Hand-over note after the visit. The customer is a home-goods brand that sells only online. It wants a robot that vacuums and wet-mops hard floors and low carpet for flats with pets, 200,000 a year. It aims to sell at about 200 euros, which leaves about 80 euros for the packed product.

Most of its returns are units that arrive broken, arrive dead, or choke on hair. So ours must survive a 1 m drop in its parcel and start after six months in a warehouse. The owner must be able to clear hair, empty it and wash the cloth without tools.

What they need:
- It passes under furniture with 100 mm of clear height, and between chair legs 360 mm apart (flexible bristles may brush past).
- Under 3.2 kg empty. It carries 0.3 kg of dust and water together, with room for at least 300 ml of dust and 200 ml of water.
- At least 4,000 Pa of suction, and a wiped strip at least 220 mm wide.
- It drives at 0.25 m/s, crosses 15 mm door sills, and stops at stairs and when picked up.
- It cleans in orderly rows and finds its way home in a dark room.
- It notices a chair leg at a push of 5 N or less.
- 75 W rated power from a 14.4 V battery, and 30 minutes at that power.
- Household safety to IEC 60335-2-2. Expect wet floors, grit and careless filling at the tap.

They keep their present charging dock. It gives 19 V at 1 A through two sprung contacts, 82 mm apart. The tips slide in under the front of the robot, end 47 mm behind its foremost point and press upward about 16 mm above the floor.

Layout, processes and suppliers are open.

## Design

## What the floor and the parcel ask for

The robot weighs 2.8 kg, or 3.1 kg with its load, so the floor carries 30 N. On carpet I allow 4.5 N of drag at each driven wheel, which is 0.15 N m at a 33 mm tyre. On a 15 mm sill the tyre's lever is √(33² − 18²) = 28 mm, so 9 N on a wheel asks for 0.25 N m.

The fan decides the power budget. A 44 mm impeller at 36,000 rpm has a tip speed of 83 m/s and gives about 0.6 × 1.2 × 83² = 5,000 Pa. It takes 40 W of the 75.

## A round body that turns on the spot

A square front would reach further into corners, but it needs room to turn. A round body with its wheels 3 mm behind the centre turns almost within its own 320 mm.

A bin that lifts out through the deck needs an opening lid there, and the tank and mop would still come off separately. I put dust, water and mop in one box that slides out of the rear. The tank runs the full width below. The dust room above it gives up its left front corner, and the blower sits there on a shelf over the tank. Battery and main board fill the front half.

## Seeing in the dark within 96 mm

A camera would save height but needs light, so a rotating laser range finder maps the room. A motor on the head's own axis would reach down to 49.7 mm, through the main board at 55 mm, and would take the place of the coil that powers the head. The motor therefore stands 48 mm behind, clear of the board. A round belt over pitch radii of 6 and 27 mm gives 4.5:1. The head turns at 300 rpm and needs 0.0024 N m, or 0.08 W, from a 0.5 W motor.

A fixed cap stands 1.7 mm above the spinning hood and takes knocks. Its three posts each cover about 10 degrees of the circle.

## Wheels that press down and drop

A motor in line with the axle would reach in to about x = 64, through the roller's gear case at 72.5 to 87.5. So the gear case lies outboard of the tyre and serves as the suspension arm, with the motor ahead of the tyre. Its pivot is 51.5 mm from the axle, and 28 degrees of swing drop the wheel 25 mm.

Each extension spring presses its tyre down with about 9 N. Its lever about the pivot is 41.5 mm against the wheel's 50, so it pulls 9 × 50 / 41.5 = 11 N, less what the module's own weight adds.

Price decides the motor. Brushed 370s need only a simple H-bridge each; the fan alone is brushless, for its speed. Four spur stages give 61:1. At 0.9 a stage, the motor's 0.02 N m stall becomes 0.8 N m. At 0.15 N m the motor slows from 6,000 to about 4,900 rpm, which is 80 rpm at the wheel and 0.28 m/s.

The arms are glass-filled PA6, the gears acetal and PA6, the axles headed steel in sintered bushes.

## Getting over the sill

At the nose the bumper's lip starts at 19.5 mm and slopes down to 15.5, which just clears the sill. The caster roller has a radius of only 12.5 mm and could not climb 15 mm. The domed front of its fork meets the sill first, about 137 mm ahead of the centre, and has to slide up it. It slopes at about 60 degrees there, so this takes a hard push: with 7 N on the caster and a friction of 0.2, 7 × tan 71° = 20 N, while only 18 N presses the tyres down. Once the fork's underside, 7 mm above the floor, is on the sill, the roller has only the last 7 mm to climb, which still takes 7 × 11.2 / 5.5 = 14 N. The fork needs a flatter front that reaches lower, worked out against the tyres' grip; it must fit the present well, as battery hatch, nose sensor and charging pads leave no room for a wider one, and it may drag on carpet.

## A roller the owner can strip

The roller carries four bristle rows and four rubber blades, and turns at 1,300 rpm through 6.2:1. It takes 0.04 N m × 136 rad/s = 5.4 W, for which I allow 10 W at the motor. Its frame floats, rising 8 degrees about a pivot 40 mm ahead. A silicone bellows keeps the air path closed to the box.

The guard has two hand latches. With it off, the roller tilts 15 degrees about its ball-shaped drive and pulls free. The side brush snaps off its square shaft.

## Feeling a chair leg

The bumper moves back 3.5 mm against two stainless leaves, 0.3 × 6 mm and 27 mm free. Each gives 3 × 190,000 × 0.0135 / 27.3³ = 0.38 N/mm, so the pair pushes back with 2.6 N at full travel. Pegs in V-slots centre the bumper and turn a side hit into a backward one. Two lever switches report it.

## Water beside electronics

A pump in the box doses through six 0.5 mm holes onto a 250 mm wide pad. A moulded shell under the deck keeps most spills off the board, but it is open under the turret and the keys, and over their plugs for the fingers that fit them. Water there could short a board fed by lithium cells and start a fire. So a 0.5 mm polycarbonate sheet closes the window over the plugs, and the board needs a coating on both faces, up round the feet of its sockets, which isn't in the model yet. Water from the turret and the keys can still run along the board to the plugs; a spill test must prove that it does no harm. The cloth peels off hook tape, and the mop plate unclips by finger.

## Moulds for 200,000 a year

At this volume moulding is the cheapest way to form the housings, so they carry their own bosses, ribs and seats. Chassis and upper shell are PC-ABS, cover and bumper ABS, box and tank PC. Most walls are 2 to 3 mm with 0.6 to 1 degree of draft. Gear-case lids, hatch and upper shell use open-and-shut moulds; slides are kept for openings, grooves and catches that face sideways. Leaves and charging pads are stamped, foam seals and the sheet over the plugs die-cut.

Bought parts include the motors, fan, pump, sensors, filter, bristles, bearings and the pack of four 18650 cells.

## Leads, assembly and repair

Twenty-one plugs meet the main board, most of them along its edges. Pin counts and blank pins differ, so a swapped lead closes no harmful circuit. The wheel leads have slack.

The chassis is filled in this order: sensors, caster and brush drive, wheel modules from below, roller frame, blower, board, spill shell. The cover comes with lidar and keys already in it. Their leads are plugged in, the sheet, which peels off for a repair, is stuck over the plugs, and the cover goes on and takes eight screws from below. Bumper, battery, roller and box follow.

The battery comes out after four hatch screws. A wheel module is held by three screws from below, but its spring and plug are reached from above, so box, bumper, cover, the sheet over the plugs and the spill shell must come off first. I accept that for a rare repair.

## Check against the brief

- Clear height 100 mm: met, 96 mm. Deep carpet pile may use up the 4 mm.
- Chair legs 360 mm apart: met, 320 mm; the side brush's bristles add 4 mm on the right.
- Mass 3.2 kg: met, 2.8 kg.
- 300 ml of dust, 200 ml of water, 0.3 kg: I estimate 330 and 240 ml; to be tested.
- 4,000 Pa: the fan is rated at 5,000; at the mouth, to be tested.
- Wiped strip 220 mm: met, 250 mm.
- 0.25 m/s: met by calculation, 0.28 m/s under carpet load.
- 15 mm sill: not met by calculation, and to be tested once changed. Torque suffices, but grip under 9 N a wheel can't push the caster's steep fork over the edge. The tyres' own climb hangs on their lugs catching the edge, since smooth tyres would need a friction of 28 / 18 = 1.6; the same test must show it.
- Stairs and lifting: three cliff sensors, and a switch on each wheel's drop; to be tested.
- Rows and homing in the dark: to be tested.
- Push of 5 N: the leaves give 2.6 N; with switches and friction, to be tested. At rest the leaves barely touch the bumper, so friction can stop its return over the last tenth. They need a sharper kink that preloads them, worked out to stay within the 5 N.
- 75 W at 14.4 V: met on paper. Fan 40, roller 10, wheels 6, the rest about 6, before the board's own needs.
- 30 minutes: 14.4 × 3.2 = 46 Wh gives 37 minutes; to be tested on aged cells.
- Six months' storage: at 0.1 mA the board takes 440 mAh of 3,200; to be tested with the cells' own loss.
- 1 m parcel drop and IEC 60335-2-2: to be tested. The spill test holds up the release.
- Wet floors, grit and careless filling: not shown. The axle bushes have no seals, and a box wet from the tap brings water to its 5 V contacts; protection for both must be worked out, then tested.
- Tool-free care: met for roller, side brush, filter, box and cloth, missed at the caster. The caster does not come off by hand, so hair there must be picked out in place. The caster, and the caster roller from its fork, must pull out by hand, on snap fits that survive the parcel drop. Both fits have to be worked out together with the new fork.
- Dock: met, pads 82 mm apart, 47 mm behind the nose, faces at 15.7 mm.
- 80 euros: not costed. Brushed drives, one combined box and simple moulds serve it.

Open points, not yet in the model that follows; all hold up its release:
- a caster fork that gets over the sill
- hair out of the caster without tools
- the main board's coating
- bumper leaves with a preload
- protection of the axle bushes and the box's contacts from water and grit

The wheel springs take 18 N of the weight, which leaves little for the mop: I estimate 2.5 N dry and 5 N full. It will wipe, not scrub.

design.py (build123d, millimetres) builds the pieces and their assembly, and ends with product, the parts list, where each made piece names the folder of its shop programs. Its other words: bodies: what moves as one, the first standing still; joins: how the copies of a body hold; joints: a tree, each at 0 in the pose drawn; stops: copies that meet at the end of a range; couples: gears, screws, belts and cables; followers: pushed along until they touch; rolls: how it runs on the floor; springs: their two ends; cables: drawn only; order: each copy with the way it comes from, and how far; show: about six seconds of the product at work; along: threaded on before the wire is fixed; bends: pressed aside as the other moves; limbs: a latch, tab or flap that bends as part of its piece; yearly: how many are made in a year; spec: the ratings, loads, sizes and flows of such a product; drives: what moves each axis; tools: tool points with their payload. Part 1 of 4:

FILE: design.py
"""Robot vacuum and mop, 320 x 96. x is the robot's right, y its front; the origin lies on the floor under its centre."""
import functools
import math

from build123d import *


# ---- General
WALL, CHASSIS_WALL, BUMPER_WALL = 2, 2.5, 2.3
DRAFT = 1
DEEP_DRAFT = 0.6  # on polished walls that guide or seal
SHUT_OFF = 3  # on the edges of notches in walls, where the mould's halves slide onto each other
BLEND, SEAT_BLEND = 0.9, 0.25  # in the inside corners between walls, which would crack at a knock if sharp; the smaller where a square edge sits
SIDES = (1, -1)  # right, left
PILOT, CLEAR, BOSS, HEAD_ROOM = 1.75, 2.5, 4.6, 4.8  # tapping screw 2.2
BIG_PILOT, BIG_CLEAR, BIG_BOSS = 2.3, 3.2, 5.8  # tapping screw 2.9

# ---- Top cover
DECK_Z, DECK_R, COVER_WALL = 79, 139.8, 3
CEILING_Z = DECK_Z - COVER_WALL
REAR_R, SKIRT_Z = 156.8, 17
LEDGE_Z = 75.35  # the bumper's rim rides on it
RIM_R, RIM_Y, RIM_Z = 150, -1.7, 33  # the wall behind the bumper, and the seam between chassis and cover
DECK = [(DECK_R, DECK_R, DECK_R), (-DECK_R, DECK_R, DECK_R), (-DECK_R, -18.5, 7), (-175, -48), (-175, -175), (175, -175), (175, -48), (DECK_R, -18.5, 7)]
GRILLE_COLUMNS = ((-45, -68), (-71, -94))
GRILLE_Z, GRILLE_PITCH, GRILLE_ROWS, GRILLE_SLOT = 29.5, 4.6, 8, 2.2
KEY_Y, KEY_SIZE, KEY_PITCH = 119, (44, 15), 22
KEY_BOARD_SIZE, KEY_BOARD_Z, KEY_TRAVEL, KEY_GAP, KEY_PAD_X = (64, 18), 68.4, 0.25, 0.2, 21.6
KEY_SCREWS = [(s * 27.5, KEY_Y) for s in SIDES]
WINDOW_X, WINDOW_Z, WINDOW_FLOOR_Y, WINDOW_PANEL = 34, (35, 63), 150, (46, 28, 69)  # the panel round it: x, z, z
TOWERS = [(63.4, 108), (-63.4, 108), (71.2, 19.3), (-87.4, 15.2), (141, -7.6), (-141, -7.6)]
TOWER_Z = 60
ROOF_SCREWS, ROOF_SCREW_Z = [(s * 70, -122) for s in SIDES], 68.6  # inside the box's bay
SHELL_Z, RIB_PITCH = (72, 74.5), 28  # the upper shell, which keeps spills off the electronics
SHELL_PLAY, SHELL_FAR_PLAY = 0.8, 1.6  # of its holes round the cover's bosses: at the towers, and at the far end over the bay
PLUG_WINDOW = [(-70, 22, 4), (-28, 22), (-28, 116), (-56.5, 116, 4), (-56.5, 94, 4), (-70, 94, 4)]  # fingers reach the sockets of lidar and keys here
PLUG_SHIELD_T = 0.5
PLUG_SHIELD = [(-73, 18.5), (-37, 18.5), (-37, 42), (-42, 50), (-42, 73), (-37, 81), (-37, 100), (-24, 100), (-24, 107.5), (-32.5, 107.5), (-32.5, 119.5), (-59, 119.5), (-59, 96.5), (-73, 96.5)]  # closes that window, clear of the turret's flange

# ---- Bumper
BUMPER_R, BUMPER_Z, BUMPER_RIM_R = 158.6, 20.6, 145.5
BUMPER_PLAN = [(175, -36.4), (175, 175), (-175, 175), (-175, -36.4), (-BUMPER_RIM_R, -14, 6), (-BUMPER_RIM_R, 0), (BUMPER_RIM_R, 0), (BUMPER_RIM_R, -14, 6)]
BUMPER_TRAVEL = 3.5
STRIP_R, STRIP_INNER_R, STRIP_Z, STRIP_LIP_Z, STRIP_LIP_END = 160, 146.5, 15.5, 22.5, -13.5
STRIP_TOP, STRIP_RAMP_R, STRIP_RAMP_Z = 17.5, 155.2, 19.5  # at the nose the lip's underside is a ramp that rides up an 18 mm sill
STRIP_SCREW_R, STRIP_SCREW_ANGLES, STRIP_SEAT_Z, STRIP_BOSS_Z = 154.4, (4, 33.5, 59, 80), 17.7, 24
STRIP_NOTCHES = [(90, 31, 153.5), (46, 36, 148.6), (134, 36, 148.6), (14.5, 35, 151.5), (165.5, 35, 151.5)]  # bearing, width, radius it reaches
BUMPER_PEG, PEG_D, PEG_PLAY, PEG_FLANK, PEG_ROOF_Z = (145.2, 5), 3.6, 2.5, 25, 22.5  # each peg rests in a V that centres the bumper, and draws it back in a hit from the side
LEAF_T, LEAF_Y, LEAF_X, LEAF_KINK_X, LEAF_KINK, LEAF_REACH = 0.3, 136.5, 31, 43, 10, 24.3
LEAF_SEAT_Z, LEAF_Z, LEAF_FOOT, LEAF_SCREW, LEAF_BEND_R = 24, (26.5, 32.5), (9, 11), (35.5, 130), 1.8
BUMPER_SWITCH, SWITCH_HOLES, SWITCH_T = (80, 110.7, 27), 6.5, 5.8

# ---- Chassis
FLOOR_Z, FLOOR_WALL, FLANGE_Z, FLANGE_R = 10, 3, 18, 140.5
BEVEL_R, BEVEL_RISE = 128.5, 0.26
RAMP_R = 96
BRUSH_AT, DISH_R, DISH_FLAT_R, DISH_Z = (95, 90), 34, 13, 19.5
BRUSH_DRIVE_Z, BRUSH_MOTOR_AT, BRUSH_DRIVE_EARS = 27, (-23, 0), [(1, 17), (-14, -16.5)]  # from the brush's axis
CLIFF_SENSORS = [(143.4, 90, 0), (143.2, 13, 0), (143.2, 167, 180)]  # radius, bearing, turn
CLIFF_WINDOW, CLIFF_EAR, CLIFF_SEAT_Z = (21, 4.6), (15.3, 0), 26
CARPET_SENSOR = (42.8, 94.5)
PAD_AT, PAD_SIZE, PAD_T, PAD_LEG = (41, 113), (20, 12), 0.4, (5, 9)
DOCK_LANE = [(25.4, 118), (56.6, 118), (56.6, 145), (14, 145)]  # the dock's contacts slide along it to the pad
CARRIER_SIZE, CARRIER_Z = (29.4, 20), (16.1, 18.5)
HATCH = [(-14.7, 14, 3), (66.4, 14, 3), (66.4, 67, 4), (36, 89.5, 60), (-14.7, 89.5, 3)]
HATCH_LABEL = [(-12, 24.4, 2), (63.4, 24.4, 2), (63.4, 66, 1), (51, 77, 1), (-12, 77, 2)]
HATCH_SCREWS, HATCH_SEAT_Z = [(37, 81), (-7.6, 81), (53.8, 20), (-2, 20)], 14
BATTERY_AT, BATTERY_LENGTH, CELL_D, BATTERY_ROOF_Z = (25, 49, 12), 69, 18.6, 50.8  # four 18650 cells
BATTERY_PLUG, BATTERY_PLUG_SIZE, BATTERY_PLUG_Z, BATTERY_POCKET = (18.6, 23), (7, 7), (18.6, 33), (34, 15)  # just under the hatch, with a finger's room on each side
SPEAKER_AT = (126.3, -56, 28)
FRONT_SENSOR_SCREWS, FRONT_SENSOR_Z = [(s * 12, 127.5) for s in SIDES], 42
BOARD = [(-73, 30, 2), (73, 30, 2), (73, 99, 2), (55, 99, 2), (55, 118, 2), (-55, 118, 2), (-55, 99, 2), (-73, 99, 2)]
BOARD_Z, BOARD_T, BOARD_SCREWS = 55, 1.6, [(68.5, 35), (-68.5, 35), (16, 108), (-16, 108)]
PLUG_H = 8
SOCKETS = {  # ways, x, y, turn. A lead that could do harm in another socket has another pin count or another blank pin
    "battery": (12, 49.5, 35, 0), "dock": (3, -49, 113, 0), "blower": (7, -55.5, 35, 0), "roller": (5, 57, 44, 0), "side brush": (3, 68, 91.5, 90), "pump": (3, 57, 51.5, 0),
    "right wheel": (6, 68, 49, 90), "left wheel": (6, -68, 49, -90), "right drop": (2, 68, 62, 90), "left drop": (2, -68, 62, -90),
    "right cliff": (4, 68, 72.5, 90), "left cliff": (4, -68, 72.5, -90), "nose cliff": (4, -38, 113, 0), "right bumper": (2, 68, 83, 90), "left bumper": (2, -68, 83, -90),
    "lidar": (8, -50, 61.5, -90), "lidar motor": (3, -42, 35, 0), "keys": (4, -43, 103, 0), "front sensor": (8, 44, 113, 0), "carpet": (4, 46, 103, 0), "speaker": (2, 46, 44, 0)}

# ---- Caster
CASTER_Y, CASTER_WELL_R, CASTER_ROOF_Z, CASTER_SOCKET_Z = 115.5, 24, 34, 44
CASTER_TRAIL, CASTER_R, CASTER_W = 9.5, 12.5, 22
STEM_D, STEM_Z, STEM_COLLAR, STEM_LENGTH = 5, 26.5, (8, 6.3, 7.5), 20.5  # collar: diameter, from, to

# ---- Wheel modules. Gear cases are drawn flat: u forward, v up, z along the axle
WHEEL_Y, WHEEL_R, WHEEL_W, TRACK, LUGS, LUG_H, HUB_R = -3, 33, 17.5, 207, 22, 2, 28
ARM_X, ARM_DROP, ARM_RISE = 113, 28, 1  # the case's inboard face; degrees each way from where it rides on its spring
PIVOT, PIVOT_R, PIVOT_LUGS = (50, -12.5), 3.8, ((101, 105), (128.3, 132))
HORN, SPRING_ANCHOR, SPRING_X = (53, 29), (-17.5, 62), 123.5
WHEEL_SPRING_D, WHEEL_SPRING_WIRE, ANCHOR_SEAT_Z, ANCHOR_HEAD_Z = 4.4, 0.6, 59.3, 64.3
ANCHOR_SLEEVE = (2.3, 3)  # inside, outside; the spring's hook goes round it
FINGER = [(58, 17, 3.5), (65, 33.6, 1.6)]  # presses the drop switch over the last 4 degrees
HOOD_STEP_Y, HOOD_FRONT_Y, MOTOR_ROOF_Z, ANCHOR_ROOF_Z, HORN_SLOT = 23.5, 59.7, 58.5, 51, (120.5, 126.5)
WHEEL_COVER = [(68, 20.6, 16), (92.8, 20.6), (92.8, 32.8), (112, 32.8), (112, 42.4), (132.7, 42.4), (136, 46), (150, 46), (150, 64.7), (68, 64.7, 8)]
WHEEL_COVER_SCREWS, WHEEL_SEAT_Z = [(74.7, 58.5, 13.5), (87.4, 25.6, 13.5), (133.6, 54.6, 20)], 22  # x, y, height of the head's seat
WHEEL_COVER_RIBS = [(77, 131, 62.4, 63.7, 21), (102.3, 103.6, 34, 63, 18.4), (129.6, 131, 48, 63, 18.4), (86.8, 88.1, 27.4, 63, 17.8), (87, 103.6, 34, 35.3, 17.8)]  # x, x, y, y, top
DROP_SWITCH = (104.7, 30.9, 66.6)  # on the roof over the wheel motor
CASE_WALL, CASE_FLOOR, CASE_SEAM, CASE_W, LID_T, CASE_BLEND = 1.5, 1.7, 11.7, 15, 1.8, 0.6
LOW_PLANE, HIGH_PLANE = (2.3, 6.5), (7, 12.6)  # the two planes in which the gears mesh
SHIFT, BACKLASH = 0.35, 0.08
GEAR_PIN_Z, GEAR_PIN_LENGTH, MOTOR_SCREW_Z = 0.7, 14, 1.4  # the pins are shut in between case and lid
PIN_SEAT, PIN_SLOT = 2.04, 0.3  # in the lid the first pin has a round seat; the others have slots toward it, so much longer than wide
PIN_BOSS, PIN_COLLAR = 4.4, 3.6  # the loose gears bear on the collars; outside collars and bushes their faces are 0.6 free, and carry the gates
AXLE_D, AXLE_END_D, AXLE_Z, AXLE_STEP = 3.96, 3.6, (-13.3, 16.5), -4
PIN_D, ARM_PIN_LENGTH, CASTER_PIN_LENGTH = 3, 30, 28
# Each stage from the output back to the motor: module, driven teeth, driving teeth, bearing of the driving gear.
WHEEL_TRAIN = [(0.6, 40, 13, 10), (0.6, 37, 12, -5), (0.5, 36, 13, 0), (0.5, 28, 12, 60)]
ROLLER_TRAIN = [(0.6, 26, 34, 75), (0.6, 34, 13, 0), (0.6, 37, 12, 65)]
ARM_SCREWS = [(14, -12.6), (28, -13), (38, -13.3), (25.5, 16.5)]
ROLLER_CASE_SCREWS = [(13.5, 3), (9, 32), (35.5, 17.5)]
ROLLER_CASE_EARS, CASE_EAR_T = [(-14, 20), (24, -1)], 2.4
WHEEL_MOTOR = dict(d=24.4, length=30.8, boss=(6.4, 1.6), shaft=(2, 10.5), pitch=17, thread=2.5)  # size 370
ROLLER_MOTOR = dict(d=27.7, length=37.8, boss=(10, 2), shaft=(2.3, 12), pitch=16, thread=2.5)  # size 385
LIDAR_MOTOR = dict(d=24.4, length=12.3, boss=(6, 1.2), shaft=(2, 8), pitch=17, thread=2)  # size 300

# ---- Roller module
ROLLER_X, ROLLER_Y, ROLLER_R, ROLLER_HALF = -1.25, -29, 19.5, 66.5
TUBE_D, TUBE_WALL, SLEEVE_R, ROWS, ROW_BEARING, ROW_TWIST = 16, 2, 10, 4, 35, 55
ROW_FOOT, ROW_NECK = (9, 10.2, 2.5), (11.4, 1.35)  # the T-slot of a bristle row: r, r, half width
DOG_D, DOG_Z, DOG_LUG, ROLLER_TILT = 7.4, -9.6, (2.2, 4.8), 15  # a ball with four round lugs (diameter, reach), about which the roller swings out
BAR_X, BAR_W, TUFT_PITCH = 23.5, 2.4, 5  # the guard's bars, from the roller's middle
CHAMBER_R, CHAMBER_HALF, FRAME_WALL, FRAME_Z = 20.6, 69.2, 1.8, 8.6
THROAT_HALF, THROAT_Z, THROAT_Y = 28, (34, 48), -51.5
THROAT_BEAD = (1.2, 0.7)  # length, height
BELLOWS_FOLD, BELLOWS_PITCH, BELLOWS_WALL, BELLOWS_SEAT = (1, 6.4), 4.2, 0.6, 7.2  # folds and rear cuff, measured outward from the throat's bore
FRAME_PIVOT, FRAME_ARM_X, TRUNNION_D, FRAME_LIFT, FRAME_SINK = (11, 21), 40, 5, 8, 1.5
CAP_SCREW, CAP_Z, FRAME_HEEL_Z, FRAME_REST_Y = (45, 18.5), 23.75, 16, -3
FRAME_HEEL = [(-5.8, FRAME_Z), (-5.4, FRAME_HEEL_Z), (0, FRAME_HEEL_Z), (2, FRAME_HEEL_Z + 1.4)]  # the underside of the frame's arms: y, z
LIFT_STOP = (52, -28, 47.7)  # posts of the upper shell, straight over the roller
ROLLER_CASE_X, END_CAP_X, END_CAP = 72.5, -69.6, (14, 8)
GUARD_HALF, GUARD_Y, GUARD_Z, MOUTH_Z, MOUTH_Y = 82.7, (-64.4, -4.6), 6.8, 2, (-43.3, -15)
LATCH_X, LATCH_W, LATCH_Z, LATCH_Y, LATCH_BAR = 43, 20, 19, -58, 36  # the guard's latches: each rocks on a bar that twists, between long slots
SCRAPER_SCREWS, SCRAPER_Y, SCRAPER_SEAT_Z, SCRAPER_LIP_Z = (-61, -20.5, 20.5, 61), -50, 5.9, 1.1

# ---- Side brush
BRUSH_R, BRUSH_HUB_R, BRUSH_ANGLE, BRUSH_DROOP, BRUSH_ARM_Z, BRUSH_SQUARE = 69, 11.5, 105, 22, 14.9, 5
BRUSH_BEAD_Z = (14.6, 15.8)

# ---- Lidar
LIDAR_Y, TURRET_R, TURRET_RING_R, HEIGHT = 61.5, 34.7, 38, 96
TURRET_RIBS = (90, 209, -29)  # bearings of the ribs behind the posts
TURRET_SLOT, TURRET_POSTS = (79.8, 87.5), (3, -14.6, 28.3)  # where the slots end: x at the front post, y and x at the two rear posts
LENS = (11, 83.5)  # x, z
LIDAR_SCREW_R, LIDAR_Z, LIDAR_BEARING_Z, TABLE_Z = 42, 62, 65, 75
LIDAR_MOTOR_Y, BELT_Z, BELT_D, TABLE_PITCH_R, PULLEY_PITCH_R, PULLEY_R, PULLEY_Z = -48, 68.5, 2, 27, 6, 6.4, (66, 71)
PULLEY_BORE, PULLEY_GROOVE = 1.95, 2.2
ANGLE_TEETH, ANGLE_R, ANGLE_TOOTH = 15, 20.6, 4.4
INDEX_FORK, INDEX_GAP, INDEX_FORK_Z = (4.5, 2.6), 2, 69  # the teeth pass through the index sensor's light

# ---- Blower
BLOWER_AT, BLOWER_R, BLOWER_Z = (-99, -70), 28, (39.5, 53)
DUCT_BEARING, DUCT_MOUTH, DUCT_SPAN, DUCT_Z, DUCT_WALL, INLET_D = -45, 28.4, (-11, 24), (54.5, 70.2), 1.6, 21  # drawn about the blower's axis, mouth toward +x
DUCT_EARS, DUCT_SEAT_Z = [(37.5, 30), (26, -24.5)], 72.5
MUFFLER_AT, MUFFLER_HALF, MUFFLER_Z = (148.2, 206.6), 26, (28, 62)  # behind the left grille: radius, bearing

# ---- Box and mop
BOX_R, BOX_X, BOX_Y, BOX_WALL, BOX_TOP, LID_Z = 156, 115.5, -66.2, 2, 63, (63.7, 65.5)
TANK_TOP, BOX_FLOOR_Z, RAIL_Z, RAIL_X, RAIL_FRONT_Y = 29, 30.8, 21, 111, -79.5
BAY_ROOF_Z, SHELF_Z, HOOD_Z, BAY_CORNER = 66, 33.2, 68, 4
SHELF_TOP = SHELF_Z + 1.1 * WALL
TANK_PLAN = [(-BOX_X, -175), (BOX_X, -175), (BOX_X, -76, 4), (104, BOX_Y, 4), (-104, BOX_Y, 4), (-BOX_X, -76, 4)]
BOX_BAND_Z, BOX_STEP, SKID_Z, WELD_RIDGE = 47, 0.3, 6.4, 0.4
STEP_X, WING_Y = -51, -101.2  # the corner that leaves room for the blower
BOX_PLAN = [(-BOX_X, -175), (BOX_X, -175), (BOX_X, -76, 4), (104, BOX_Y, 4), (STEP_X, BOX_Y, 3), (STEP_X + WING_Y - BOX_Y, WING_Y, 3), (-BOX_X, WING_Y)]
FILTER_X, FILTER_T, MESH_T, FILTER_Y, FILTER_SEAL_T = -56, 10, 2, (-142, -76.8), 2
FILTER_KEY = (6, 2)  # a rebate in one edge, from the sealed face and deep
PARTITION_X, LID_HINGE, LID_OPEN = 92.5, (99, 63.3), 107
LID_KNUCKLE_Y, LID_PIN_D, LID_PIN_LENGTH = (-116.2, -70), 2, 10
LID_CATCH_X, LID_CATCH_W, LID_CATCH_Z, LID_CATCH_OPEN = -105, 9, 56.5, 8  # a loop with a thumb tab on the lid, a barb on the box
PUMP_AT, PUMP_PORTS, CONTACT_AT, FILL_AT = (104.5, -88), 4, (99, 46), (-88, -79)
BOX_LATCH_HALF, BOX_LATCH_Y, BOX_LATCH_Z, BOX_LATCH_TRAVEL, LATCH_COVER_HALF = 14, (-152.8, -139), 43.2, 3.4, 23
LATCH_LEG_Z, LATCH_NOSE_Z, LATCH_RAMP = 36, (67.8, 71), 30
LATCH_SPRING_Y, LATCH_SPRING = -146, (5, 0.4, BOX_LATCH_Z - BOX_FLOOR_Z + 0.07)  # outside, wire, fitted length
MOP_R, MOP_HALF, MOP_T, MOP_PLATE_Z = 157.5, 125, 3, 3.6
MOP_PLAN = [(-MOP_HALF, -175), (MOP_HALF, -175), (MOP_HALF, -49.5, 5), (89.5, -49.5, 5), (89.5, -73, 2), (-89.5, -73, 2), (-89.5, -49.5, 5), (-MOP_HALF, -49.5, 5)]
MOP_PEGS, MOP_CLIP, CLIP_RECESS_Z = [(s * 60, -80) for s in SIDES], (20.6, -148.8), 26
MOP_TAPES, WING_TAPES = [(0, -82.5), (0, -124)], [(s * x, y) for s in SIDES for x, y in ((107.2, -59), (93, -82.5))]  # along the whole leading edge
DRIP_Y, DRIP_X, DRIP_Z, DRIP_D, DRIP_HOLES = PUMP_AT[1] - PUMP_PORTS, (-94, 108.5), (7, 8.2), 0.5, range(-90, 91, 36)


# ================================================================ Features that the pieces share
def slope(angle):
    return math.tan(math.radians(angle))


def polar(r, angle, centre=(0, 0)):
    return centre[0] + r * math.cos(math.radians(angle)), centre[1] + r * math.sin(math.radians(angle))


def handed(points, side):
    """A right-hand outline for the given side."""
    return [(side * p[0], *p[1:]) for p in points]


def rect(x0, x1, y0, y1, r=0):
    return [(x0, y0, r), (x1, y0, r), (x1, y1, r), (x0, y1, r)]


def around(centre, size, r=0):
    return rect(centre[0] - size[0] / 2, centre[0] + size[0] / 2, centre[1] - size[1] / 2, centre[1] + size[1] / 2, r)


def closed(corners):
    """A wire through corners, each one point or the three points of an arc."""
    edges = []
    for here, onward in zip(corners, corners[1:] + corners[:1]):
        if len(here) == 3:
            edges.append(Edge.make_three_point_arc(*here))
        if (onward[0] - here[-1]).length > 1e-5:
            edges.append(Edge.make_line(here[-1], onward[0]))
    return Wire(edges)


def outline(points, grow=0, z=0):
    """A closed outline through (x, y) or (x, y, corner radius), moved outward by grow."""
    if sum(a[0] * b[1] - a[1] * b[0] for a, b in zip(points, points[1:] + points[:1])) < 0:
        points = points[::-1]
    spots, corners = [Vector(p[0], p[1], z) for p in points], []
    for k, spot in enumerate(spots):
        a, b = (spot - spots[k - 1]).normalized(), (spots[(k + 1) % len(spots)] - spot).normalized()
        turn = math.atan2(a.X * b.Y - a.Y * b.X, a.dot(b))
        out = Vector(a.Y + b.Y, -a.X - b.X).normalized()
        corner = spot + out * (grow / math.cos(turn / 2))
        if len(points[k]) > 2 and points[k][2]:
            r = max(points[k][2] + grow * math.copysign(1, turn), 0.2)
            leg, rise = r * math.tan(abs(turn) / 2), math.copysign(r / math.cos(turn / 2) - r, turn)
            corners.append((corner - a * leg, corner - out * rise, corner + b * leg))
        else:
            corners.append((corner,))
    return closed(corners)


def hull(rings, grow=0, z=0):
    """The outline of a band stretched round circles (x, y, radius)."""
    reach = lambda c, t: c[0] * math.cos(t) + c[1] * math.sin(t) + c[2]
    touched = [max(rings, key=lambda c: reach(c, math.radians(k + 0.5))) for k in range(360)]
    order = [c for k, c in enumerate(touched) if c != touched[k - 1]]
    normal = lambda a, b: math.atan2(b[1] - a[1], b[0] - a[0]) - math.acos((a[2] - b[2]) / math.dist(a[:2], b[:2]))
    corners = []
    for k, c in enumerate(order):
        start = normal(order[k - 1], c)
        span = (normal(c, order[(k + 1) % len(order)]) - start) % math.tau
        corners.append(tuple(Vector(*polar(c[2] + grow, math.degrees(start + span * f), c), z) for f in (0, 0.5, 1)))
    return closed(corners)


def prism(points, z0, z1, draft=DRAFT, grow=0, shape=outline):
    """An outline extruded from z0, where it has its size, to z1; it narrows on the way by the draft."""
    if not draft:
        return Solid.extrude(Face(shape(points, grow, z0)), (0, 0, z1 - z0))
    return Solid.make_loft([shape(points, grow, z0), shape(points, grow - abs(z1 - z0) * slope(draft), z1)], ruled=True)


def block(x0, x1, y0, y1, z0, z1, draft=DRAFT, r=0):
    return prism(rect(x0, x1, y0, y1, r), z0, z1, draft)


def along_x(points, x0, x1, draft=0, **more):
    """A prism of an outline in (y, z)."""
    return Plane.YZ * prism(points, x0, x1, draft, **more)


def along_y(points, y0, y1, draft=0, **more):
    """A prism of an outline in (x, z)."""
    return Plane.XZ * prism(points, -y0, -y1, draft, **more)


def post(at, d, z0, z1, draft=DRAFT):
    """A round boss, or the core of a hole: d across at z0, narrowing to z1."""
    base, high = Plane((at[0], at[1], z0), x_dir=(1, 0, 0), z_dir=(0, 0, math.copysign(1, z1 - z0))), abs(z1 - z0)
    return Solid.make_cone(d / 2, d / 2 - high * slope(draft), high, base) if draft else Solid.make_cylinder(d / 2, high, base)


def pin(at, d, z0, z1):
    return post(at, d, z0, z1, 0)


def turned(profile, at=(0, 0)):
    """A profile of (r, z) or (r, z, corner radius) revolved about the upright through at."""
    return Pos(at[0], at[1]) * Solid.revolve(Face(Plane.XZ * outline(profile)), 360, Axis.Z)


def bore(at, d, z0, z1, lead=0.3, draft=0):
    """The core of a hole with a lead-in chamfer at its mouth z0."""
    way = math.copysign(1, z1 - z0)
    return turned([(0, z0 - way * 0.05), (d / 2 + lead + 0.05, z0 - way * 0.05), (d / 2, z0 + way * lead), (d / 2 - abs(z1 - z0) * slope(draft), z1), (0, z1)], at)


def pilot(at, d, z0, z1):
    """The core of a tapping screw's hole."""
    return bore(at, d, z0, z1, draft=DEEP_DRAFT)


def screw_boss(at, top, foot, d=BOSS):
    """A boss that is d across at its free end and thickens to its foot."""
    return post(at, d, top, foot, -DEEP_DRAFT)


def cut(solids):
    add(solids, mode=Mode.SUBTRACT)


def keep(solid):
    add(solid, mode=Mode.INTERSECT)


def hollows(piece, room=False):
    """The sharp inside edges of a piece, or those that a room will leave in it."""
    sides, found = {}, ShapeList()
    for face in piece.faces():
        for edge in face.edges():
            sides.setdefault(edge, []).append(face)
    for edge, faces in sides.items():
        if len(faces) == 2:
            a, b = (face.normal_at(edge @ 0.5) for face in faces)
            if abs(a.dot(b)) < 0.75 and room != (faces[0].distance_to(edge @ 0.5 + (b - a * a.dot(b)) * 0.03) < 0.015):
                found.append(edge)
    return found


def level(edges, z):
    """Those of the edges that lie flat at this height."""
    return edges.filter_by(lambda edge: all(abs((edge @ t).Z - z) < 0.01 for t in (0, 0.5, 1)))


def upright(edges, least):
    """Those of the edges that rise by this much or more."""
    return edges.filter_by(lambda edge: abs((edge @ 0).Z - (edge @ 1).Z) >= least)


def planed(solid):
    """The same solid with true planes for its flat lofted faces, on which fillets are true rounds."""
    flat = lambda face: Face(Wire.make_polygon([edge @ 0 for edge in face.outer_wire().order_edges()]))
    return Solid(Shell([flat(face) if face.geom_type == GeomType.BSPLINE and face.is_planar else face for face in solid.faces()])).fix()


def rooted(solids, *heights):
    """Solids as one, with fillets where walls stand on flats at these heights."""
    with BuildPart() as group:
        add([planed(solid) for solid in solids])
        corners = hollows(group)
        fillet([edge for z in heights for edge in level(corners, z)], BLEND)
    return group.part


def teeth(module, count, shift):
    """The face of a spur gear, 20 degree involute, with a tooth on +x."""
    pitch, pressure = module * count / 2, math.radians(20)
    base, tip, root = pitch * math.cos(pressure), pitch + module * (1 + shift), pitch - module * (1.25 - shift)
    involute = lambda t: math.tan(t) - t
    half = lambda r: math.degrees((math.pi / 2 + 2 * shift * math.tan(pressure) - BACKLASH / module) / count + involute(pressure) - involute(math.acos(min(base / r, 1))))
    foot = max(base, root)
    flank, corners = (foot, foot + 0.4 * (tip - foot), tip), []
    for k in range(count):
        spot = lambda r, way: Vector(*polar(r, 360 * k / count + way * half(r)))
        corners += [(spot(root, -1),), tuple(spot(r, -1) for r in flank), tuple(spot(r, 1) for r in flank[::-1]), (spot(root, 1),)]
    return Face(closed(corners))


def gear_blank(module, count, shift, z0, z1):
    return Pos(0, 0, z0) * Solid.extrude(teeth(module, count, shift), (0, 0, z1 - z0))


def train(stages):
    """Centre and turn (u, v, degrees) of each shaft from the output to the motor, with the teeth in mesh."""
    shafts = [(0, 0, 0)]
    for module, driven, driving, bearing in stages:
        u, v, turn = shafts[-1]
        shafts.append((*polar(module * (driven + driving) / 2, bearing, (u, v)), bearing + 180 - 180 / driving - (turn - bearing) * driven / driving))
    return shafts


WHEEL_SHAFTS, ROLLER_SHAFTS = train(WHEEL_TRAIN), train(ROLLER_TRAIN)
ARM_RINGS = [(0, 0, 14.8), (*WHEEL_SHAFTS[-1][:2], 14.2), (*PIVOT, PIVOT_R)]
ROLLER_CASE_RINGS = [(u, v, r) for (u, v, _), r in zip(ROLLER_SHAFTS, (10.7, 12.8, 13.7, 14))] + [(u, v, 3) for u, v in ROLLER_CASE_SCREWS]
LATCH_TOE = BOX_LATCH_Y[0] + 0.6 + (LATCH_NOSE_Z[1] - LATCH_NOSE_Z[0]) / slope(LATCH_RAMP)
ARM_PIVOT = (WHEEL_Y + PIVOT[0], WHEEL_R + PIVOT[1])
STRIP_SCREWS = [polar(STRIP_SCREW_R, a if s > 0 else 180 - a) for s in SIDES for a in STRIP_SCREW_ANGLES]
LIDAR_SCREWS = [polar(LIDAR_SCREW_R, a) for a in range(45, 360, 90)]
LIDAR_BASE = [(*p, 5.2) for p in LIDAR_SCREWS] + [(0, LIDAR_MOTOR_Y, 13.5)]
THROAT = rect(ROLLER_X - THROAT_HALF, ROLLER_X + THROAT_HALF, *THROAT_Z, 3)
END_CAP_SEAT = rect(END_CAP_X - END_CAP[1] - 0.1, END_CAP_X + 1, ROLLER_Y - END_CAP[0] / 2 - 0.2, ROLLER_Y + END_CAP[0] / 2 + 0.2)
BRUSH_DRIVE_SCREWS = [(BRUSH_AT[0] + x, BRUSH_AT[1] + y) for x, y in BRUSH_DRIVE_EARS]
DUCT_PLACE = Location((*BLOWER_AT, 0), (0, 0, DUCT_BEARING))
DUCT_SCREWS = [tuple((DUCT_PLACE * Pos(*p)).position)[:2] for p in DUCT_EARS]


def motor_screws(motor, at, bearing):
    return [polar(motor["pitch"] / 2, bearing + turn, at) for turn in (90, -90)]


def facing(r, bearing):
    """A place on the rim, with x along it and y outward."""
    return Location((*polar(r, bearing), 0), (0, 0, bearing - 90))


CLIFF_PLACES = [facing(r, bearing) * Rot(0, 0, turn) for r, bearing, turn in CLIFF_SENSORS]
CLIFF_SCREWS = [tuple((place * Pos(CLIFF_EAR)).position)[:2] for place in CLIFF_PLACES]


# ================================================================ Shell
def grille_slots(side):
    rows = [GRILLE_Z + k * GRILLE_PITCH for k in range(GRILLE_ROWS)]
    return [along_x(rect(y1, y0, z - GRILLE_SLOT / 2, z + GRILLE_SLOT / 2, GRILLE_SLOT / 2), side * 157, side * 120, DEEP_DRAFT, grow=0.15)
            for y0, y1 in GRILLE_COLUMNS for z in rows]


def rim_wall(z0, z1, grow=0):
    """The cone of the wall behind the bumper."""
    return post((0, RIM_Y), 2 * (RIM_R + grow - (z0 - RIM_Z) * slope(DEEP_DRAFT)), z0, z1, DEEP_DRAFT)


def rim_room(grow=0):
    """The chassis' rim stands here, between the ends of the cover's skirt."""
    return post((0, RIM_Y), 2 * (RIM_R + 0.3 + grow), RIM_Z, 10, -SHUT_OFF)


def deck_ribs():
    """A grid under the deck that stiffens it and holds the upper shell down."""
    lines = [k * RIB_PITCH for k in range(-4, 5)]
    with BuildPart() as ribs:
        add([block(x - 0.7, x + 0.7, -140, 140, CEILING_Z + 0.5, SHELL_Z[1], 0) for x in lines] + [block(-140, 140, y - 0.7, y + 0.7, CEILING_Z + 0.5, SHELL_Z[1], 0) for y in lines])
        keep(pin((0, 0), 2 * (DECK_R - 5), 70, 80))
        cut([prism(around((0, 78), (90, 124)), 70, 80, 0), prism(PLUG_SHIELD, 70, SHELL_Z[1] + PLUG_SHIELD_T, 0, grow=0.5)] + [pin(p, 14, 70, 80) for p in DUCT_SCREWS])
    return ribs.part


def make_top_cover():
    with BuildPart() as room:
        add(turned([(0, 10), (REAR_R - 2.4, 10), (153.2, 74.7, 2), (145.8, CEILING_Z), (0, CEILING_Z)]))
        keep(prism(DECK, DECK_Z, 5, -DEEP_DRAFT, grow=-COVER_WALL))
        add(rim_wall(10, LEDGE_Z - WALL, -WALL))
        add(rim_room())
    with BuildPart() as cover:
        add(turned([(0, SKIRT_Z), (REAR_R, SKIRT_Z), (155.7, 77.4, 4.2), (146, DECK_Z, 40), (0, DECK_Z)]))
        keep(prism(DECK, DECK_Z + 1, 5, -DEEP_DRAFT))
        add(rim_wall(RIM_Z, LEDGE_Z))
        cut(room.part)
        # openings for box, latch, front sensor and exhaust; the right-hand grille is the speaker's
        cut(along_y([(-117.2, 10), (117.2, 10), (116, BAY_ROOF_Z, BAY_CORNER), (-116, BAY_ROOF_Z, BAY_CORNER)], -90, -165))
        cut(block(-LATCH_COVER_HALF - 0.6, LATCH_COVER_HALF + 0.6, -165, -145, 60, 68.2))
        cut(block(-WINDOW_X - 4, WINDOW_X + 4, 138, 155, 30, WINDOW_Z[1] + 3))
        cut(grille_slots(1) + grille_slots(-1))
        add(deck_ribs())
        # turret ring and key opening
        cut(turned([(0, 70), (TURRET_RING_R - 0.6, 70), (TURRET_RING_R - 0.5, DECK_Z - 0.5), (TURRET_RING_R + 0.5, DECK_Z + 0.5), (0, DECK_Z + 0.5)], (0, LIDAR_Y)))
        cut(prism(around((0, KEY_Y), KEY_SIZE, KEY_SIZE[1] / 2), 74, DECK_Z + 1, 0, grow=0.2))
        # screw bosses
        big = [(p, TOWER_Z + CHASSIS_WALL) for p in TOWERS] + [((x, LIDAR_Y + y), LIDAR_Z + WALL) for x, y in LIDAR_SCREWS]
        small = [(p, ROOF_SCREW_Z + WALL) for p in ROOF_SCREWS] + [(p, KEY_BOARD_Z + BOARD_T) for p in KEY_SCREWS]
        roof = lambda p: CEILING_Z if abs(p[0]) < DECK_R else LEDGE_Z - WALL
        add([screw_boss(p, z, roof(p) + 0.8, BIG_BOSS) for p, z in big] + [screw_boss(p, z, CEILING_Z + 0.5) for p, z in small])
        cut([pilot(p, BIG_PILOT, z, roof(p) + 0.3) for p, z in big] + [pilot(p, PILOT, z, CEILING_Z + 0.2) for p, z in small])
    return cover.part


def make_upper_shell():
    """It stands on the chassis' towers, hoods and bay, and the top cover's bosses locate it."""
    low, high = SHELL_Z
    contact_x, contact_z = CONTACT_AT
    with BuildPart() as shell:
        add(prism(DECK, low, high, grow=-COVER_WALL - 0.5))
        keep(post((0, 0), 2 * (REAR_R - 4.2), low, high))
        add([post(p, BIG_BOSS + SHELL_PLAY + 4, low, TOWER_Z + CHASSIS_WALL) for p in TOWERS[:3]])
        add([block(-40, 100, y - 0.8, y + 0.8, low, BAY_ROOF_Z + CHASSIS_WALL) for y in (-72, -92, -112)] + [block(x - 0.8, x + 0.8, -132, -72, low, BAY_ROOF_Z + CHASSIS_WALL) for x in (-39, 0, 39)])
        add([block(-72, 68, y - 0.9, y + 0.9, low, 64) for y in (-24, -40, -56)] + [block(x - 0.9, x + 0.9, -56, -24, low, 64) for x in (-71, -24, 21, 67)])
        add([prism(handed(rect(100, 101.6, -34, 14), s), low, HOOD_Z + WALL) for s in SIDES])
        add(block(contact_x - 4.8, contact_x + 4.8, -65.2, -62.6, low, contact_z + 3, DEEP_DRAFT))  # shuts the bay contact in its slot
        add([prism(around((s * LIFT_STOP[0], LIFT_STOP[1]), size), low, LIFT_STOP[2], DEEP_DRAFT) for s in SIDES for size in ((1.9, 12), (10, 1.9))])
        cut(prism(PLUG_WINDOW, 70, 76, 0))
        cut([Pos(0, LIDAR_Y) * prism(LIDAR_BASE, 70, 76, 0, grow=2.5, shape=hull), pin((0, LIDAR_Y), 82, 70, 76), prism(around((0, KEY_Y), KEY_BOARD_SIZE, 2), 70, 76, 0, grow=1.5)])
        cut([post(p, BIG_BOSS + SHELL_PLAY, TOWER_Z, 76, -DEEP_DRAFT) for p in TOWERS[:4]] + [pin(p, BOSS + SHELL_FAR_PLAY, 71, 76) for p in ROOF_SCREWS] + [pin(p, 10, 71, 76) for p in DUCT_SCREWS])
    return shell.part


def make_key_cap():
    plan, stem_z = around((0, KEY_Y), KEY_SIZE, KEY_SIZE[1] / 2), KEY_BOARD_Z + BOARD_T + 4.3 + KEY_GAP
    with BuildPart() as cap:
        add(prism(plan, CEILING_Z, DECK_Z))
        fillet(cap.edges().group_by(Axis.Z)[-1], 0.3)
        add(prism(plan, CEILING_Z - 1.2, CEILING_Z, 0, grow=1.5))  # the flange that two foam pads press against the deck
        cut(prism(plan, CEILING_Z - 1.3, DECK_Z - 1.4, grow=-1.3))
        add([post((s * KEY_PITCH / 2, KEY_Y), 2.4, DECK_Z - 1, stem_z) for s in SIDES])
        add([post((s * KEY_PAD_X, KEY_Y), 2.4, CEILING_Z - 0.5, KEY_BOARD_Z + BOARD_T + 1.5) for s in SIDES])  # legs, which stand in the foam
        add(post((0, KEY_Y - 4), 2.4, DECK_Z - 1, KEY_BOARD_Z + BOARD_T + KEY_GAP + KEY_TRAVEL))  # lands on the board and spares the switches
    return cap.part


def make_turret_cap():
    flange_z, (post_x, side_y, rear_x) = CEILING_Z - 1.8, TURRET_POSTS
    with BuildPart() as cap:
        add(turned([(TURRET_R - 1.9, flange_z), (40, flange_z), (40, CEILING_Z), (TURRET_R + 0.1, CEILING_Z), (TURRET_R - 0.3, HEIGHT, 0.8), (0, HEIGHT),
                    (0, HEIGHT - 2.3), (TURRET_R - 2.3, HEIGHT - 2.3, 0.8)]))
        add([prism([(x * 0.9, y * 0.9, 4.5), (x, y, 5.5)], flange_z, CEILING_Z, 0, shape=hull) for x, y in LIDAR_SCREWS])
        cut([pin(p, BIG_BOSS + 0.6, 70, 80) for p in LIDAR_SCREWS])
        cut([along_x(rect(side_y, 40, *TURRET_SLOT, 1.5), s * 36, s * post_x, DEEP_DRAFT) for s in SIDES] + [along_y(rect(-rear_x, rear_x, *TURRET_SLOT, 1.5), -36, -14, DEEP_DRAFT)])
        add([facing(TURRET_R, bearing) * block(-0.85, 0.85, -4.8, -1.2, HEIGHT - 2, flange_z, DEEP_DRAFT) for bearing in TURRET_RIBS])
    return cap.part


def bumper_room(grow=0):
    return turned([(0, 10), (BUMPER_R - BUMPER_WALL + 0.175 + grow, 10), (155.4 + grow, 75.3), (0, 75.3)])

def make_bumper():
    window = rect(-WINDOW_X, WINDOW_X, *WINDOW_Z, 4)
    with BuildPart() as recess:
        add(along_y(window, 140, 165, -20, grow=1.5))
        cut(bumper_room(1.3))
    with BuildPart() as panel:
        add(along_y(rect(-WINDOW_PANEL[0], *WINDOW_PANEL, 6), 140, 165, -DRAFT))
        cut(bumper_room(BUMPER_WALL - 0.3))
    in_wall = post((0, 0), 2 * BUMPER_R - BUMPER_WALL, BUMPER_Z, DECK_Z)
    with BuildPart() as bumper:
        add(turned([(BUMPER_R, BUMPER_Z), (157.7, 78.5, 1.6), (154.2, 78.5), (BUMPER_RIM_R, 77, 0.5), (BUMPER_RIM_R, 75.7),
                    (154.6, 75.33, BLEND), (155.41, 74.5, BLEND), (BUMPER_R - BUMPER_WALL, BUMPER_Z)]))
        keep(prism(BUMPER_PLAN, BUMPER_Z - 1, DECK_Z, DEEP_DRAFT))
        cut([along_y(window, 148, 165, -DRAFT), recess.part, panel.part])
        for x, y in STRIP_SCREWS:  # the bosses land on the chassis in a hit, from the front or the side; the last at each end runs up to the rim, where no slide could free it
            add(prism([(x, y, BOSS / 2 + 0.12), (x * 1.012, y * 1.012, 1.7)], BUMPER_Z, STRIP_BOSS_Z if y > 20 else 76, -DEEP_DRAFT, shape=hull) & in_wall)
            add(screw_boss((x, y), STRIP_SEAT_Z + 1.4, BUMPER_Z + 0.5))
        cut([pilot(p, PILOT, STRIP_SEAT_Z + 1.4, STRIP_BOSS_Z + 1) for p in STRIP_SCREWS])
    return bumper.part


def make_front_window():
    window = rect(-WINDOW_X, WINDOW_X, *WINDOW_Z, 4)
    with BuildPart() as pane:
        add(along_y(window, WINDOW_FLOOR_Y - 1.5, 158, DRAFT, grow=1.8))
        cut(along_y(window, 159, WINDOW_FLOOR_Y, DRAFT, grow=0.1))
        fillet(hollows(pane), BLEND)
        keep(bumper_room())
    return pane.part


def make_lower_strip():
    run, rise, seat_r = STRIP_R - STRIP_RAMP_R, STRIP_RAMP_Z - STRIP_Z, (HEAD_ROOM - 0.1) / 2
    with BuildPart() as strip:
        add(turned([(STRIP_INNER_R, STRIP_Z), (STRIP_R - 0.1, STRIP_Z, 0.6), (STRIP_R, STRIP_RAMP_Z), (STRIP_R - 0.1, STRIP_LIP_Z, 0.5), (BUMPER_R + 0.15, STRIP_LIP_Z),
                    (BUMPER_R + 0.1, BUMPER_Z - 0.2, BLEND), (STRIP_RAMP_R, STRIP_TOP, BLEND), (STRIP_INNER_R, STRIP_TOP)]))
        keep(prism(BUMPER_PLAN, 10, 25, 0))
        cut(block(-165, 165, -40, STRIP_LIP_END, 10, 25, -DRAFT) - pin((0, 0), 2 * BUMPER_R, 5, 30))  # the rubbing lip stops short of the ends
        cut([facing(depth, bearing) * prism([(-wide / 2, 0, 3), (wide / 2, 0, 3), (wide / 2 + 5, -12), (-wide / 2 - 5, -12)], 10, 25, 0) for bearing, wide, depth in STRIP_NOTCHES])
        add([post(p, HEAD_ROOM + 2.2, STRIP_TOP - 0.5, STRIP_SEAT_Z + 1.4) for p in STRIP_SCREWS])
        fillet(level(hollows(strip), STRIP_TOP), BLEND / 2)
        cut(turned([(STRIP_R - run, STRIP_Z - rise), (175, STRIP_Z - rise), (175, STRIP_RAMP_Z + rise), (STRIP_R + 2 * run, STRIP_RAMP_Z + rise)], (0, -run)))  # the ramp runs out toward the sides
        cut(block(-3.5, 3.5, BUMPER_R - 2, BUMPER_R + 0.55, BUMPER_Z + 0.2, 25, -DRAFT))  # room for what is left of the bumper's gate
        for s in SIDES:  # pegs that run in the chassis' slots
            x, y = BUMPER_PEG
            add([prism(handed([(x - 2.4, y - 2.5, 1), (x + 3, y - 8), (x + 3, y + 8), (x - 2.4, y + 2.5, 1)], s), STRIP_Z, STRIP_TOP, 0), pin((s * x, y), PEG_D, STRIP_TOP, FLANGE_Z + FLOOR_WALL + 0.5)])
        cut([pin(p, BOSS + 0.6, STRIP_SEAT_Z + 1.4, 25) for p in STRIP_SCREWS])
        cut([pin(p, CLEAR, 10, 25) for p in STRIP_SCREWS] + [turned([(0, 10), (seat_r, 10), (seat_r, STRIP_SEAT_Z, SEAT_BLEND), (0, STRIP_SEAT_Z)], p) for p in STRIP_SCREWS])
    return strip.part


def leaf_line(grow):
    """The blade of a bumper leaf in plan, from its root to its tip."""
    kink = (LEAF_KINK_X - grow * slope(LEAF_KINK / 2), LEAF_Y + grow)
    return [(LEAF_X, LEAF_Y + grow), (*kink, LEAF_BEND_R + LEAF_T - grow), polar(LEAF_REACH, LEAF_KINK, kink)]


@functools.cache
def make_right_leaf():
    back, foot_end = LEAF_Y + LEAF_T, LEAF_Y + LEAF_T - LEAF_FOOT[1]
    with BuildPart() as leaf:
        add(prism(leaf_line(0) + leaf_line(LEAF_T)[::-1], *LEAF_Z, 0))
        add(along_x([(foot_end, LEAF_SEAT_Z), (back, LEAF_SEAT_Z, LEAF_BEND_R + LEAF_T), (back, LEAF_Z[0]), (LEAF_Y, LEAF_Z[0]),
                     (LEAF_Y, LEAF_SEAT_Z + LEAF_T, LEAF_BEND_R), (foot_end, LEAF_SEAT_Z + LEAF_T)], LEAF_X, LEAF_X + LEAF_FOOT[0]))
        cut(pin(LEAF_SCREW, CLEAR, 20, 26))
    return leaf.part


def left_of(piece):
    with BuildPart() as left:
        add(piece.mirror(Plane.YZ))
    return left.part


def make_left_leaf():
    return left_of(make_right_leaf())


# ================================================================ Chassis
def bevel(lift=0):
    """All that lies under the flat floor and its bevelled edge, raised by lift."""
    return turned([(0, -5), (175, -5), (175, FLOOR_Z + lift + (175 - BEVEL_R) * BEVEL_RISE), (BEVEL_R, FLOOR_Z + lift), (0, FLOOR_Z + lift)])


@functools.cache
def dish(side, lift=0):
    """The hollow of the belly over a side brush."""
    return turned([(0, 1), (DISH_R + 8, 1), (DISH_R + 8, FLOOR_Z + lift - 8 * (DISH_Z - FLOOR_Z) / (DISH_R - DISH_FLAT_R)), (DISH_FLAT_R, DISH_Z + lift), (0, DISH_Z + lift)], (side * BRUSH_AT[0], BRUSH_AT[1]))


def underside(lift=0):
    """All that lies under the robot's belly: floor, nose ramp, flange for the bumper's strip and the two dishes."""
    with BuildPart() as ramp:
        add(turned([(RAMP_R, 0), (145, 0), (145, FLANGE_Z + lift), (FLANGE_R, FLANGE_Z + lift), (RAMP_R, FLOOR_Z + lift)]))
        keep(prism([(0, 0), (2 * BRUSH_AT[0], 2 * BRUSH_AT[1]), (-2 * BRUSH_AT[0], 2 * BRUSH_AT[1])], -1, 30, 0))
    with BuildPart() as flange:
        add(turned([(FLANGE_R - 1.5 - lift, 0), (170, 0), (170, FLANGE_Z + lift), (FLANGE_R - 0.2 - lift, FLANGE_Z + lift)]))
        keep(block(-180, 180, -28.5 - lift, 180, -1, 30, 2))
    with BuildPart() as below:
        add([bevel(lift), ramp.part, flange.part])
        for s in SIDES:
            add(dish(s, lift))
    return below.part


def battery_wells(walled):
    low, g, thin = FLOOR_Z - 1, CHASSIS_WALL * walled, WALL * walled
    return [prism(HATCH, low, HATCH_SEAT_Z + thin, grow=0.3 + g),
            prism(around(BATTERY_AT, (BATTERY_LENGTH + 2.4, 2 * CELL_D + 2.4), 3), low, BATTERY_ROOF_Z + thin, grow=g),
            prism(around((BATTERY_PLUG[0], BATTERY_PLUG[1] + 2.5), BATTERY_POCKET, 2), low, BATTERY_PLUG_Z[1] + thin, grow=g)]


def module_wells(walled):
    """Of caster, box and wheels."""
    low, g, thin = FLOOR_Z - 1, CHASSIS_WALL * walled, WALL * walled
    rooms = [post((0, CASTER_Y), 2 * (CASTER_WELL_R + thin), low, CASTER_ROOF_Z + g),
             prism(TANK_PLAN, low, SHELF_Z + 1.1 * thin, DEEP_DRAFT, grow=1 + 1.1 * thin),
             prism(BOX_PLAN, low, BAY_ROOF_Z + g, DEEP_DRAFT, grow=1 + 1.1 * thin)]
    for s in SIDES:
        rooms += [prism(handed(WHEEL_COVER, s), low, WHEEL_SEAT_Z + g, grow=0.4 + g),
                  prism(handed([(92.8, -40, 6), (116.3, -40, 4), (116.3, -8), (132.7, -8), (132.7, HOOD_STEP_Y), (92.8, HOOD_STEP_Y)], s), low, HOOD_Z + thin, grow=g),
                  prism(handed([(92.8, 10), (132.7, 10), (132.7, 51), (129.6, 52), (129.6, HOOD_FRONT_Y), (HORN_SLOT[1], HOOD_FRONT_Y), (HORN_SLOT[1], 64.6), (HORN_SLOT[0], 64.6),
                                (HORN_SLOT[0], HOOD_FRONT_Y), (92.8, HOOD_FRONT_Y)], s), low, MOTOR_ROOF_Z + thin, grow=thin),
                  prism(handed([(110, -24), (132.7, -24, 3), (132.7, 0), (110, 0)], s), low, ANCHOR_ROOF_Z + g, grow=g)]
    return rooms


def tower(at, walled):
    return post(at, 7.2 + 1.8 * WALL * walled, FLOOR_Z - 1, TOWER_Z + CHASSIS_WALL * walled, DEEP_DRAFT)


def small_wells(walled):
    """Of the charging pads, of the two towers that lean on them, and of the screws in the bay's roof."""
    low, g, thin = FLOOR_Z - 1, CHASSIS_WALL * walled, WALL * walled
    rooms = [tower(p, walled) for p in TOWERS[:2]] + [post(p, 6.6 + 1.8 * thin, BAY_ROOF_Z - 1 + g, ROOF_SCREW_Z + thin) for p in ROOF_SCREWS]
    return rooms + [prism(around((s * PAD_AT[0], PAD_AT[1]), CARRIER_SIZE, 4.5), CARRIER_Z[1] + g, low, -DEEP_DRAFT, grow=g) for s in SIDES]


def wells(walled):
    """The rooms that open downward, bare or with the walls round them."""
    return battery_wells(walled) + module_wells(walled) + small_wells(walled) + [tower(p, walled) for p in TOWERS[2:]]


def ribbed_floor():
    """The floor with its ribs and towers, which are filleted into it."""
    ribs = [block(-62, -11.5, y - 0.7, y + 0.7, 45, FLOOR_Z, -DEEP_DRAFT) for y in (34, 49, 64)] + [block(x - 0.7, x + 0.7, 25, 96, 46, FLOOR_Z, -DEEP_DRAFT) for x in (-62, -38)]
    ribs.append(block(-62, 30, 91, 92.4, 45, FLOOR_Z, -DEEP_DRAFT))
    ribs += [facing(*MUFFLER_AT) * block(x, MUFFLER_HALF, -1.4, 0, top, FLOOR_Z, -DEEP_DRAFT) for x, top in ((-MUFFLER_HALF, MUFFLER_Z[0] + 6), (MUFFLER_HALF - 5, MUFFLER_Z[1]))]  # the muffler's frame
    ribs.append(prism([(-143, -43.2), (-115.5, -40), (-115.5, -38.7), (-143, -41.9)], MUFFLER_Z[1], FLOOR_Z, -DEEP_DRAFT))  # leads the exhaust to it
    standing = Compound([planed(rib) for rib in ribs] + [tower(p, True) for p in TOWERS[2:]])
    with BuildPart() as floor:
        add([underside(FLOOR_WALL), *standing.solids()])
        corners = hollows(floor).filter_by(lambda edge: standing.distance_to(edge @ 0.5) < 0.01)
        at_muffler = upright(corners, 5).filter_by_position(Axis.Y, -REAR_R, -35)
        fillet([edge for edge in corners if edge not in at_muffler], BLEND)
    return floor.part


def switch_seat(place, foot):
    """A rib with a pin and a screw boss for a lever switch whose middle lies at place."""
    x, y, z = place
    screw, top = (x + SWITCH_HOLES / 2, y), z - SWITCH_T / 2
    rib = block(x - 6, x + 6, y - 1.1, y + 1.1, top, foot, -DEEP_DRAFT) + screw_boss(screw, top, foot, 4)
    return [rib - pilot(screw, 1.55, top, top - 4.3), pin((x - SWITCH_HOLES / 2, y), 1.85, top - 0.1, z + 2.4)]


def chassis_bosses():
    """Each screw boss: place, outside, pilot, top, foot, and where its hole starts and ends."""
    bosses = [(p, BOSS, PILOT, HATCH_SEAT_Z + 7, FLOOR_Z, HATCH_SEAT_Z, HATCH_SEAT_Z + 8) for p in HATCH_SCREWS]
    bosses += [(p, BOSS, PILOT, top, foot, top, top - deep) for places, top, foot, deep in (
        (BRUSH_DRIVE_SCREWS, BRUSH_DRIVE_Z, FLOOR_Z, 6), (FRONT_SENSOR_SCREWS, FRONT_SENSOR_Z, CASTER_ROOF_Z, 6), (DUCT_SCREWS, DUCT_SEAT_Z, BAY_ROOF_Z, 5.5),
        ([LEAF_SCREW, *handed([LEAF_SCREW], -1)], LEAF_SEAT_Z, FLOOR_Z, 5.5), ([CAP_SCREW, *handed([CAP_SCREW], -1)], CAP_Z, FLOOR_Z, 6)) for p in places]
    bosses += [(p, BIG_BOSS - 0.4, BIG_PILOT, BOARD_Z, FLOOR_Z if abs(p[0]) > CASTER_WELL_R else CASTER_ROOF_Z, BOARD_Z, BOARD_Z - 18) for p in BOARD_SCREWS]
    bosses += [(p, BOSS, PILOT, CLIFF_SEAT_Z, FLOOR_Z, CLIFF_SEAT_Z, end) for p, end in zip(CLIFF_SCREWS, (19.5, 17, 17))]
    for s in SIDES:
        bosses += [((s * x, y), BOSS, PILOT, WHEEL_SEAT_Z + 5.6, FLOOR_Z, WHEEL_SEAT_Z, WHEEL_SEAT_Z + 6) for x, y, _ in WHEEL_COVER_SCREWS]
        bosses.append(((s * SPRING_X, SPRING_ANCHOR[0]), BIG_BOSS, PILOT, ANCHOR_SEAT_Z, 50, ANCHOR_SEAT_Z, 50))
    return bosses


def chassis_seats():
    """What stands on the floor to carry the modules."""
    seats = [screw_boss((0, CASTER_Y), CASTER_SOCKET_Z, CASTER_ROOF_Z, STEM_D + 4.4), screw_boss(CARPET_SENSOR, 20, FLOOR_Z, 13),
             prism(around(SPEAKER_AT, (1.3, 29)), SPEAKER_AT[2] - 5, FLOOR_Z, -DEEP_DRAFT)]
    seats += [screw_boss(at, top, FLOOR_Z, 30.4) - post(at, 28.1, top + 1, FLOOR_Z, DEEP_DRAFT) for at, top in ((BLOWER_AT, BLOWER_Z[0] - 0.7), (SPEAKER_AT, SPEAKER_AT[2]))]
    for s in SIDES:
        seats += [prism(handed(rect(x, x + 1.4, 125.6, 134), s), LEAF_SEAT_Z + 1.6, FLOOR_Z, -DEEP_DRAFT) for x in (LEAF_X - 1.45, LEAF_X + LEAF_FOOT[0] + 0.05)]  # the leaf's foot can't turn between these
        seats.append(prism(handed([(74.6, 22.8), (75.9, 22.8), (75.9, 61), (92.5, 61), (92.5, 62.3), (74.6, 62.3)], s), 62, FLOOR_Z, -DEEP_DRAFT))  # a splash wall between wheel motor and board
        seats.append(prism(handed(rect(133.5, 137.2, -10.6, -4.6), s), TOWER_Z, FLOOR_Z, -DEEP_DRAFT))  # ties a tower to the hood
        seats.append(prism(around((CONTACT_AT[0] + s * 5.5, -59), (3, 1.4)), CONTACT_AT[1] + 3, FLOOR_Z, -DEEP_DRAFT))  # behind the bay contact
        seats += switch_seat((s * BUMPER_SWITCH[0], *BUMPER_SWITCH[1:]), FLOOR_Z)
        seats.append(prism(handed(rect(FRAME_ARM_X + 1.9, FRAME_ARM_X + 5, FRAME_PIVOT[0] - 4.5, CAP_SCREW[1]), s), CAP_Z, FLOOR_Z, -DRAFT))  # the roller frame's cradle
        rest_z = FRAME_HEEL_Z - (FRAME_PIVOT[0] - FRAME_REST_Y) * slope(FRAME_SINK)
        seats.append(prism(handed(rect(FRAME_ARM_X - 1.6, FRAME_ARM_X + 0.8, FRAME_REST_Y, FRAME_REST_Y + 3), s), rest_z, FLOOR_Z, -DRAFT))  # and its lower stop
    return seats


def low_notches(g=0):
    """The notches in the chassis' walls that open downward, grown by g."""
    notches = [prism(rect(-84.1, 84.1, -70, -60), 5, 24 + g, SHUT_OFF, g), prism(rect(88, 96, -40.5, -17.5), 5, 33 + g, SHUT_OFF, g)]  # guard, gear case
    swing = [(19.9, 20), (59.7, 20), (57.8, 56.3, 12.5), (35, 56.3, 13), (21.3, 46, 9)]  # the wheel motor swings in this notch of the hood
    return notches + [along_x(swing, s * (89.85 - g), s * 94.2, grow=g) for s in SIDES]


def high_notches(g=0):
    """The notches that open upward, grown by g."""
    notch = lambda plan, sill: prism(plan, sill - g, 75, -SHUT_OFF, g)
    notches = [notch(around((LID_CATCH_X, WING_Y + 2.2), (LID_CATCH_W + 6, 6.2)), LID_CATCH_Z - 4.5), notch(rect(CONTACT_AT[0] - 5, CONTACT_AT[0] + 5, -69, -61), CONTACT_AT[1] - 3),
               DUCT_PLACE * notch(rect(20, 32, DUCT_SPAN[0] - 2.5, DUCT_SPAN[1] + 2.5), BLOWER_Z[1] - 1)]
    slot = [(118.5, -12), (128.2, -12), (128.2, 27), (HORN_SLOT[1], 27), (HORN_SLOT[1], 64.8), (HORN_SLOT[0], 64.8), (HORN_SLOT[0], 27), (118.5, 27)]  # spring, horn and finger
    for s in SIDES:
        over_rail = notch(handed(rect(RAIL_X, 130, -180, RAIL_FRONT_Y + 0.4), s), RAIL_Z)
        notches += [notch(handed(slot, s), 56), over_rail & block(-116.4 - g, 116.4 + g, -190, 0, RAIL_Z - g, 75, -DEEP_DRAFT)]  # for the steel over the rail
    return notches


def peg_slot():
    (peg_x, peg_y), peg_r = BUMPER_PEG, PEG_D / 2 + 0.03
    apex, back, inner = peg_y + peg_r / math.cos(math.radians(PEG_FLANK)), peg_y - peg_r - BUMPER_TRAVEL - 0.5, peg_r + PEG_PLAY
    return [(peg_x, apex, peg_r), (peg_x - inner, apex - inner * slope(PEG_FLANK), 1), (peg_x - inner, back, 1), (peg_x + 7, back), (peg_x + 7, apex - 7 * slope(PEG_FLANK))]
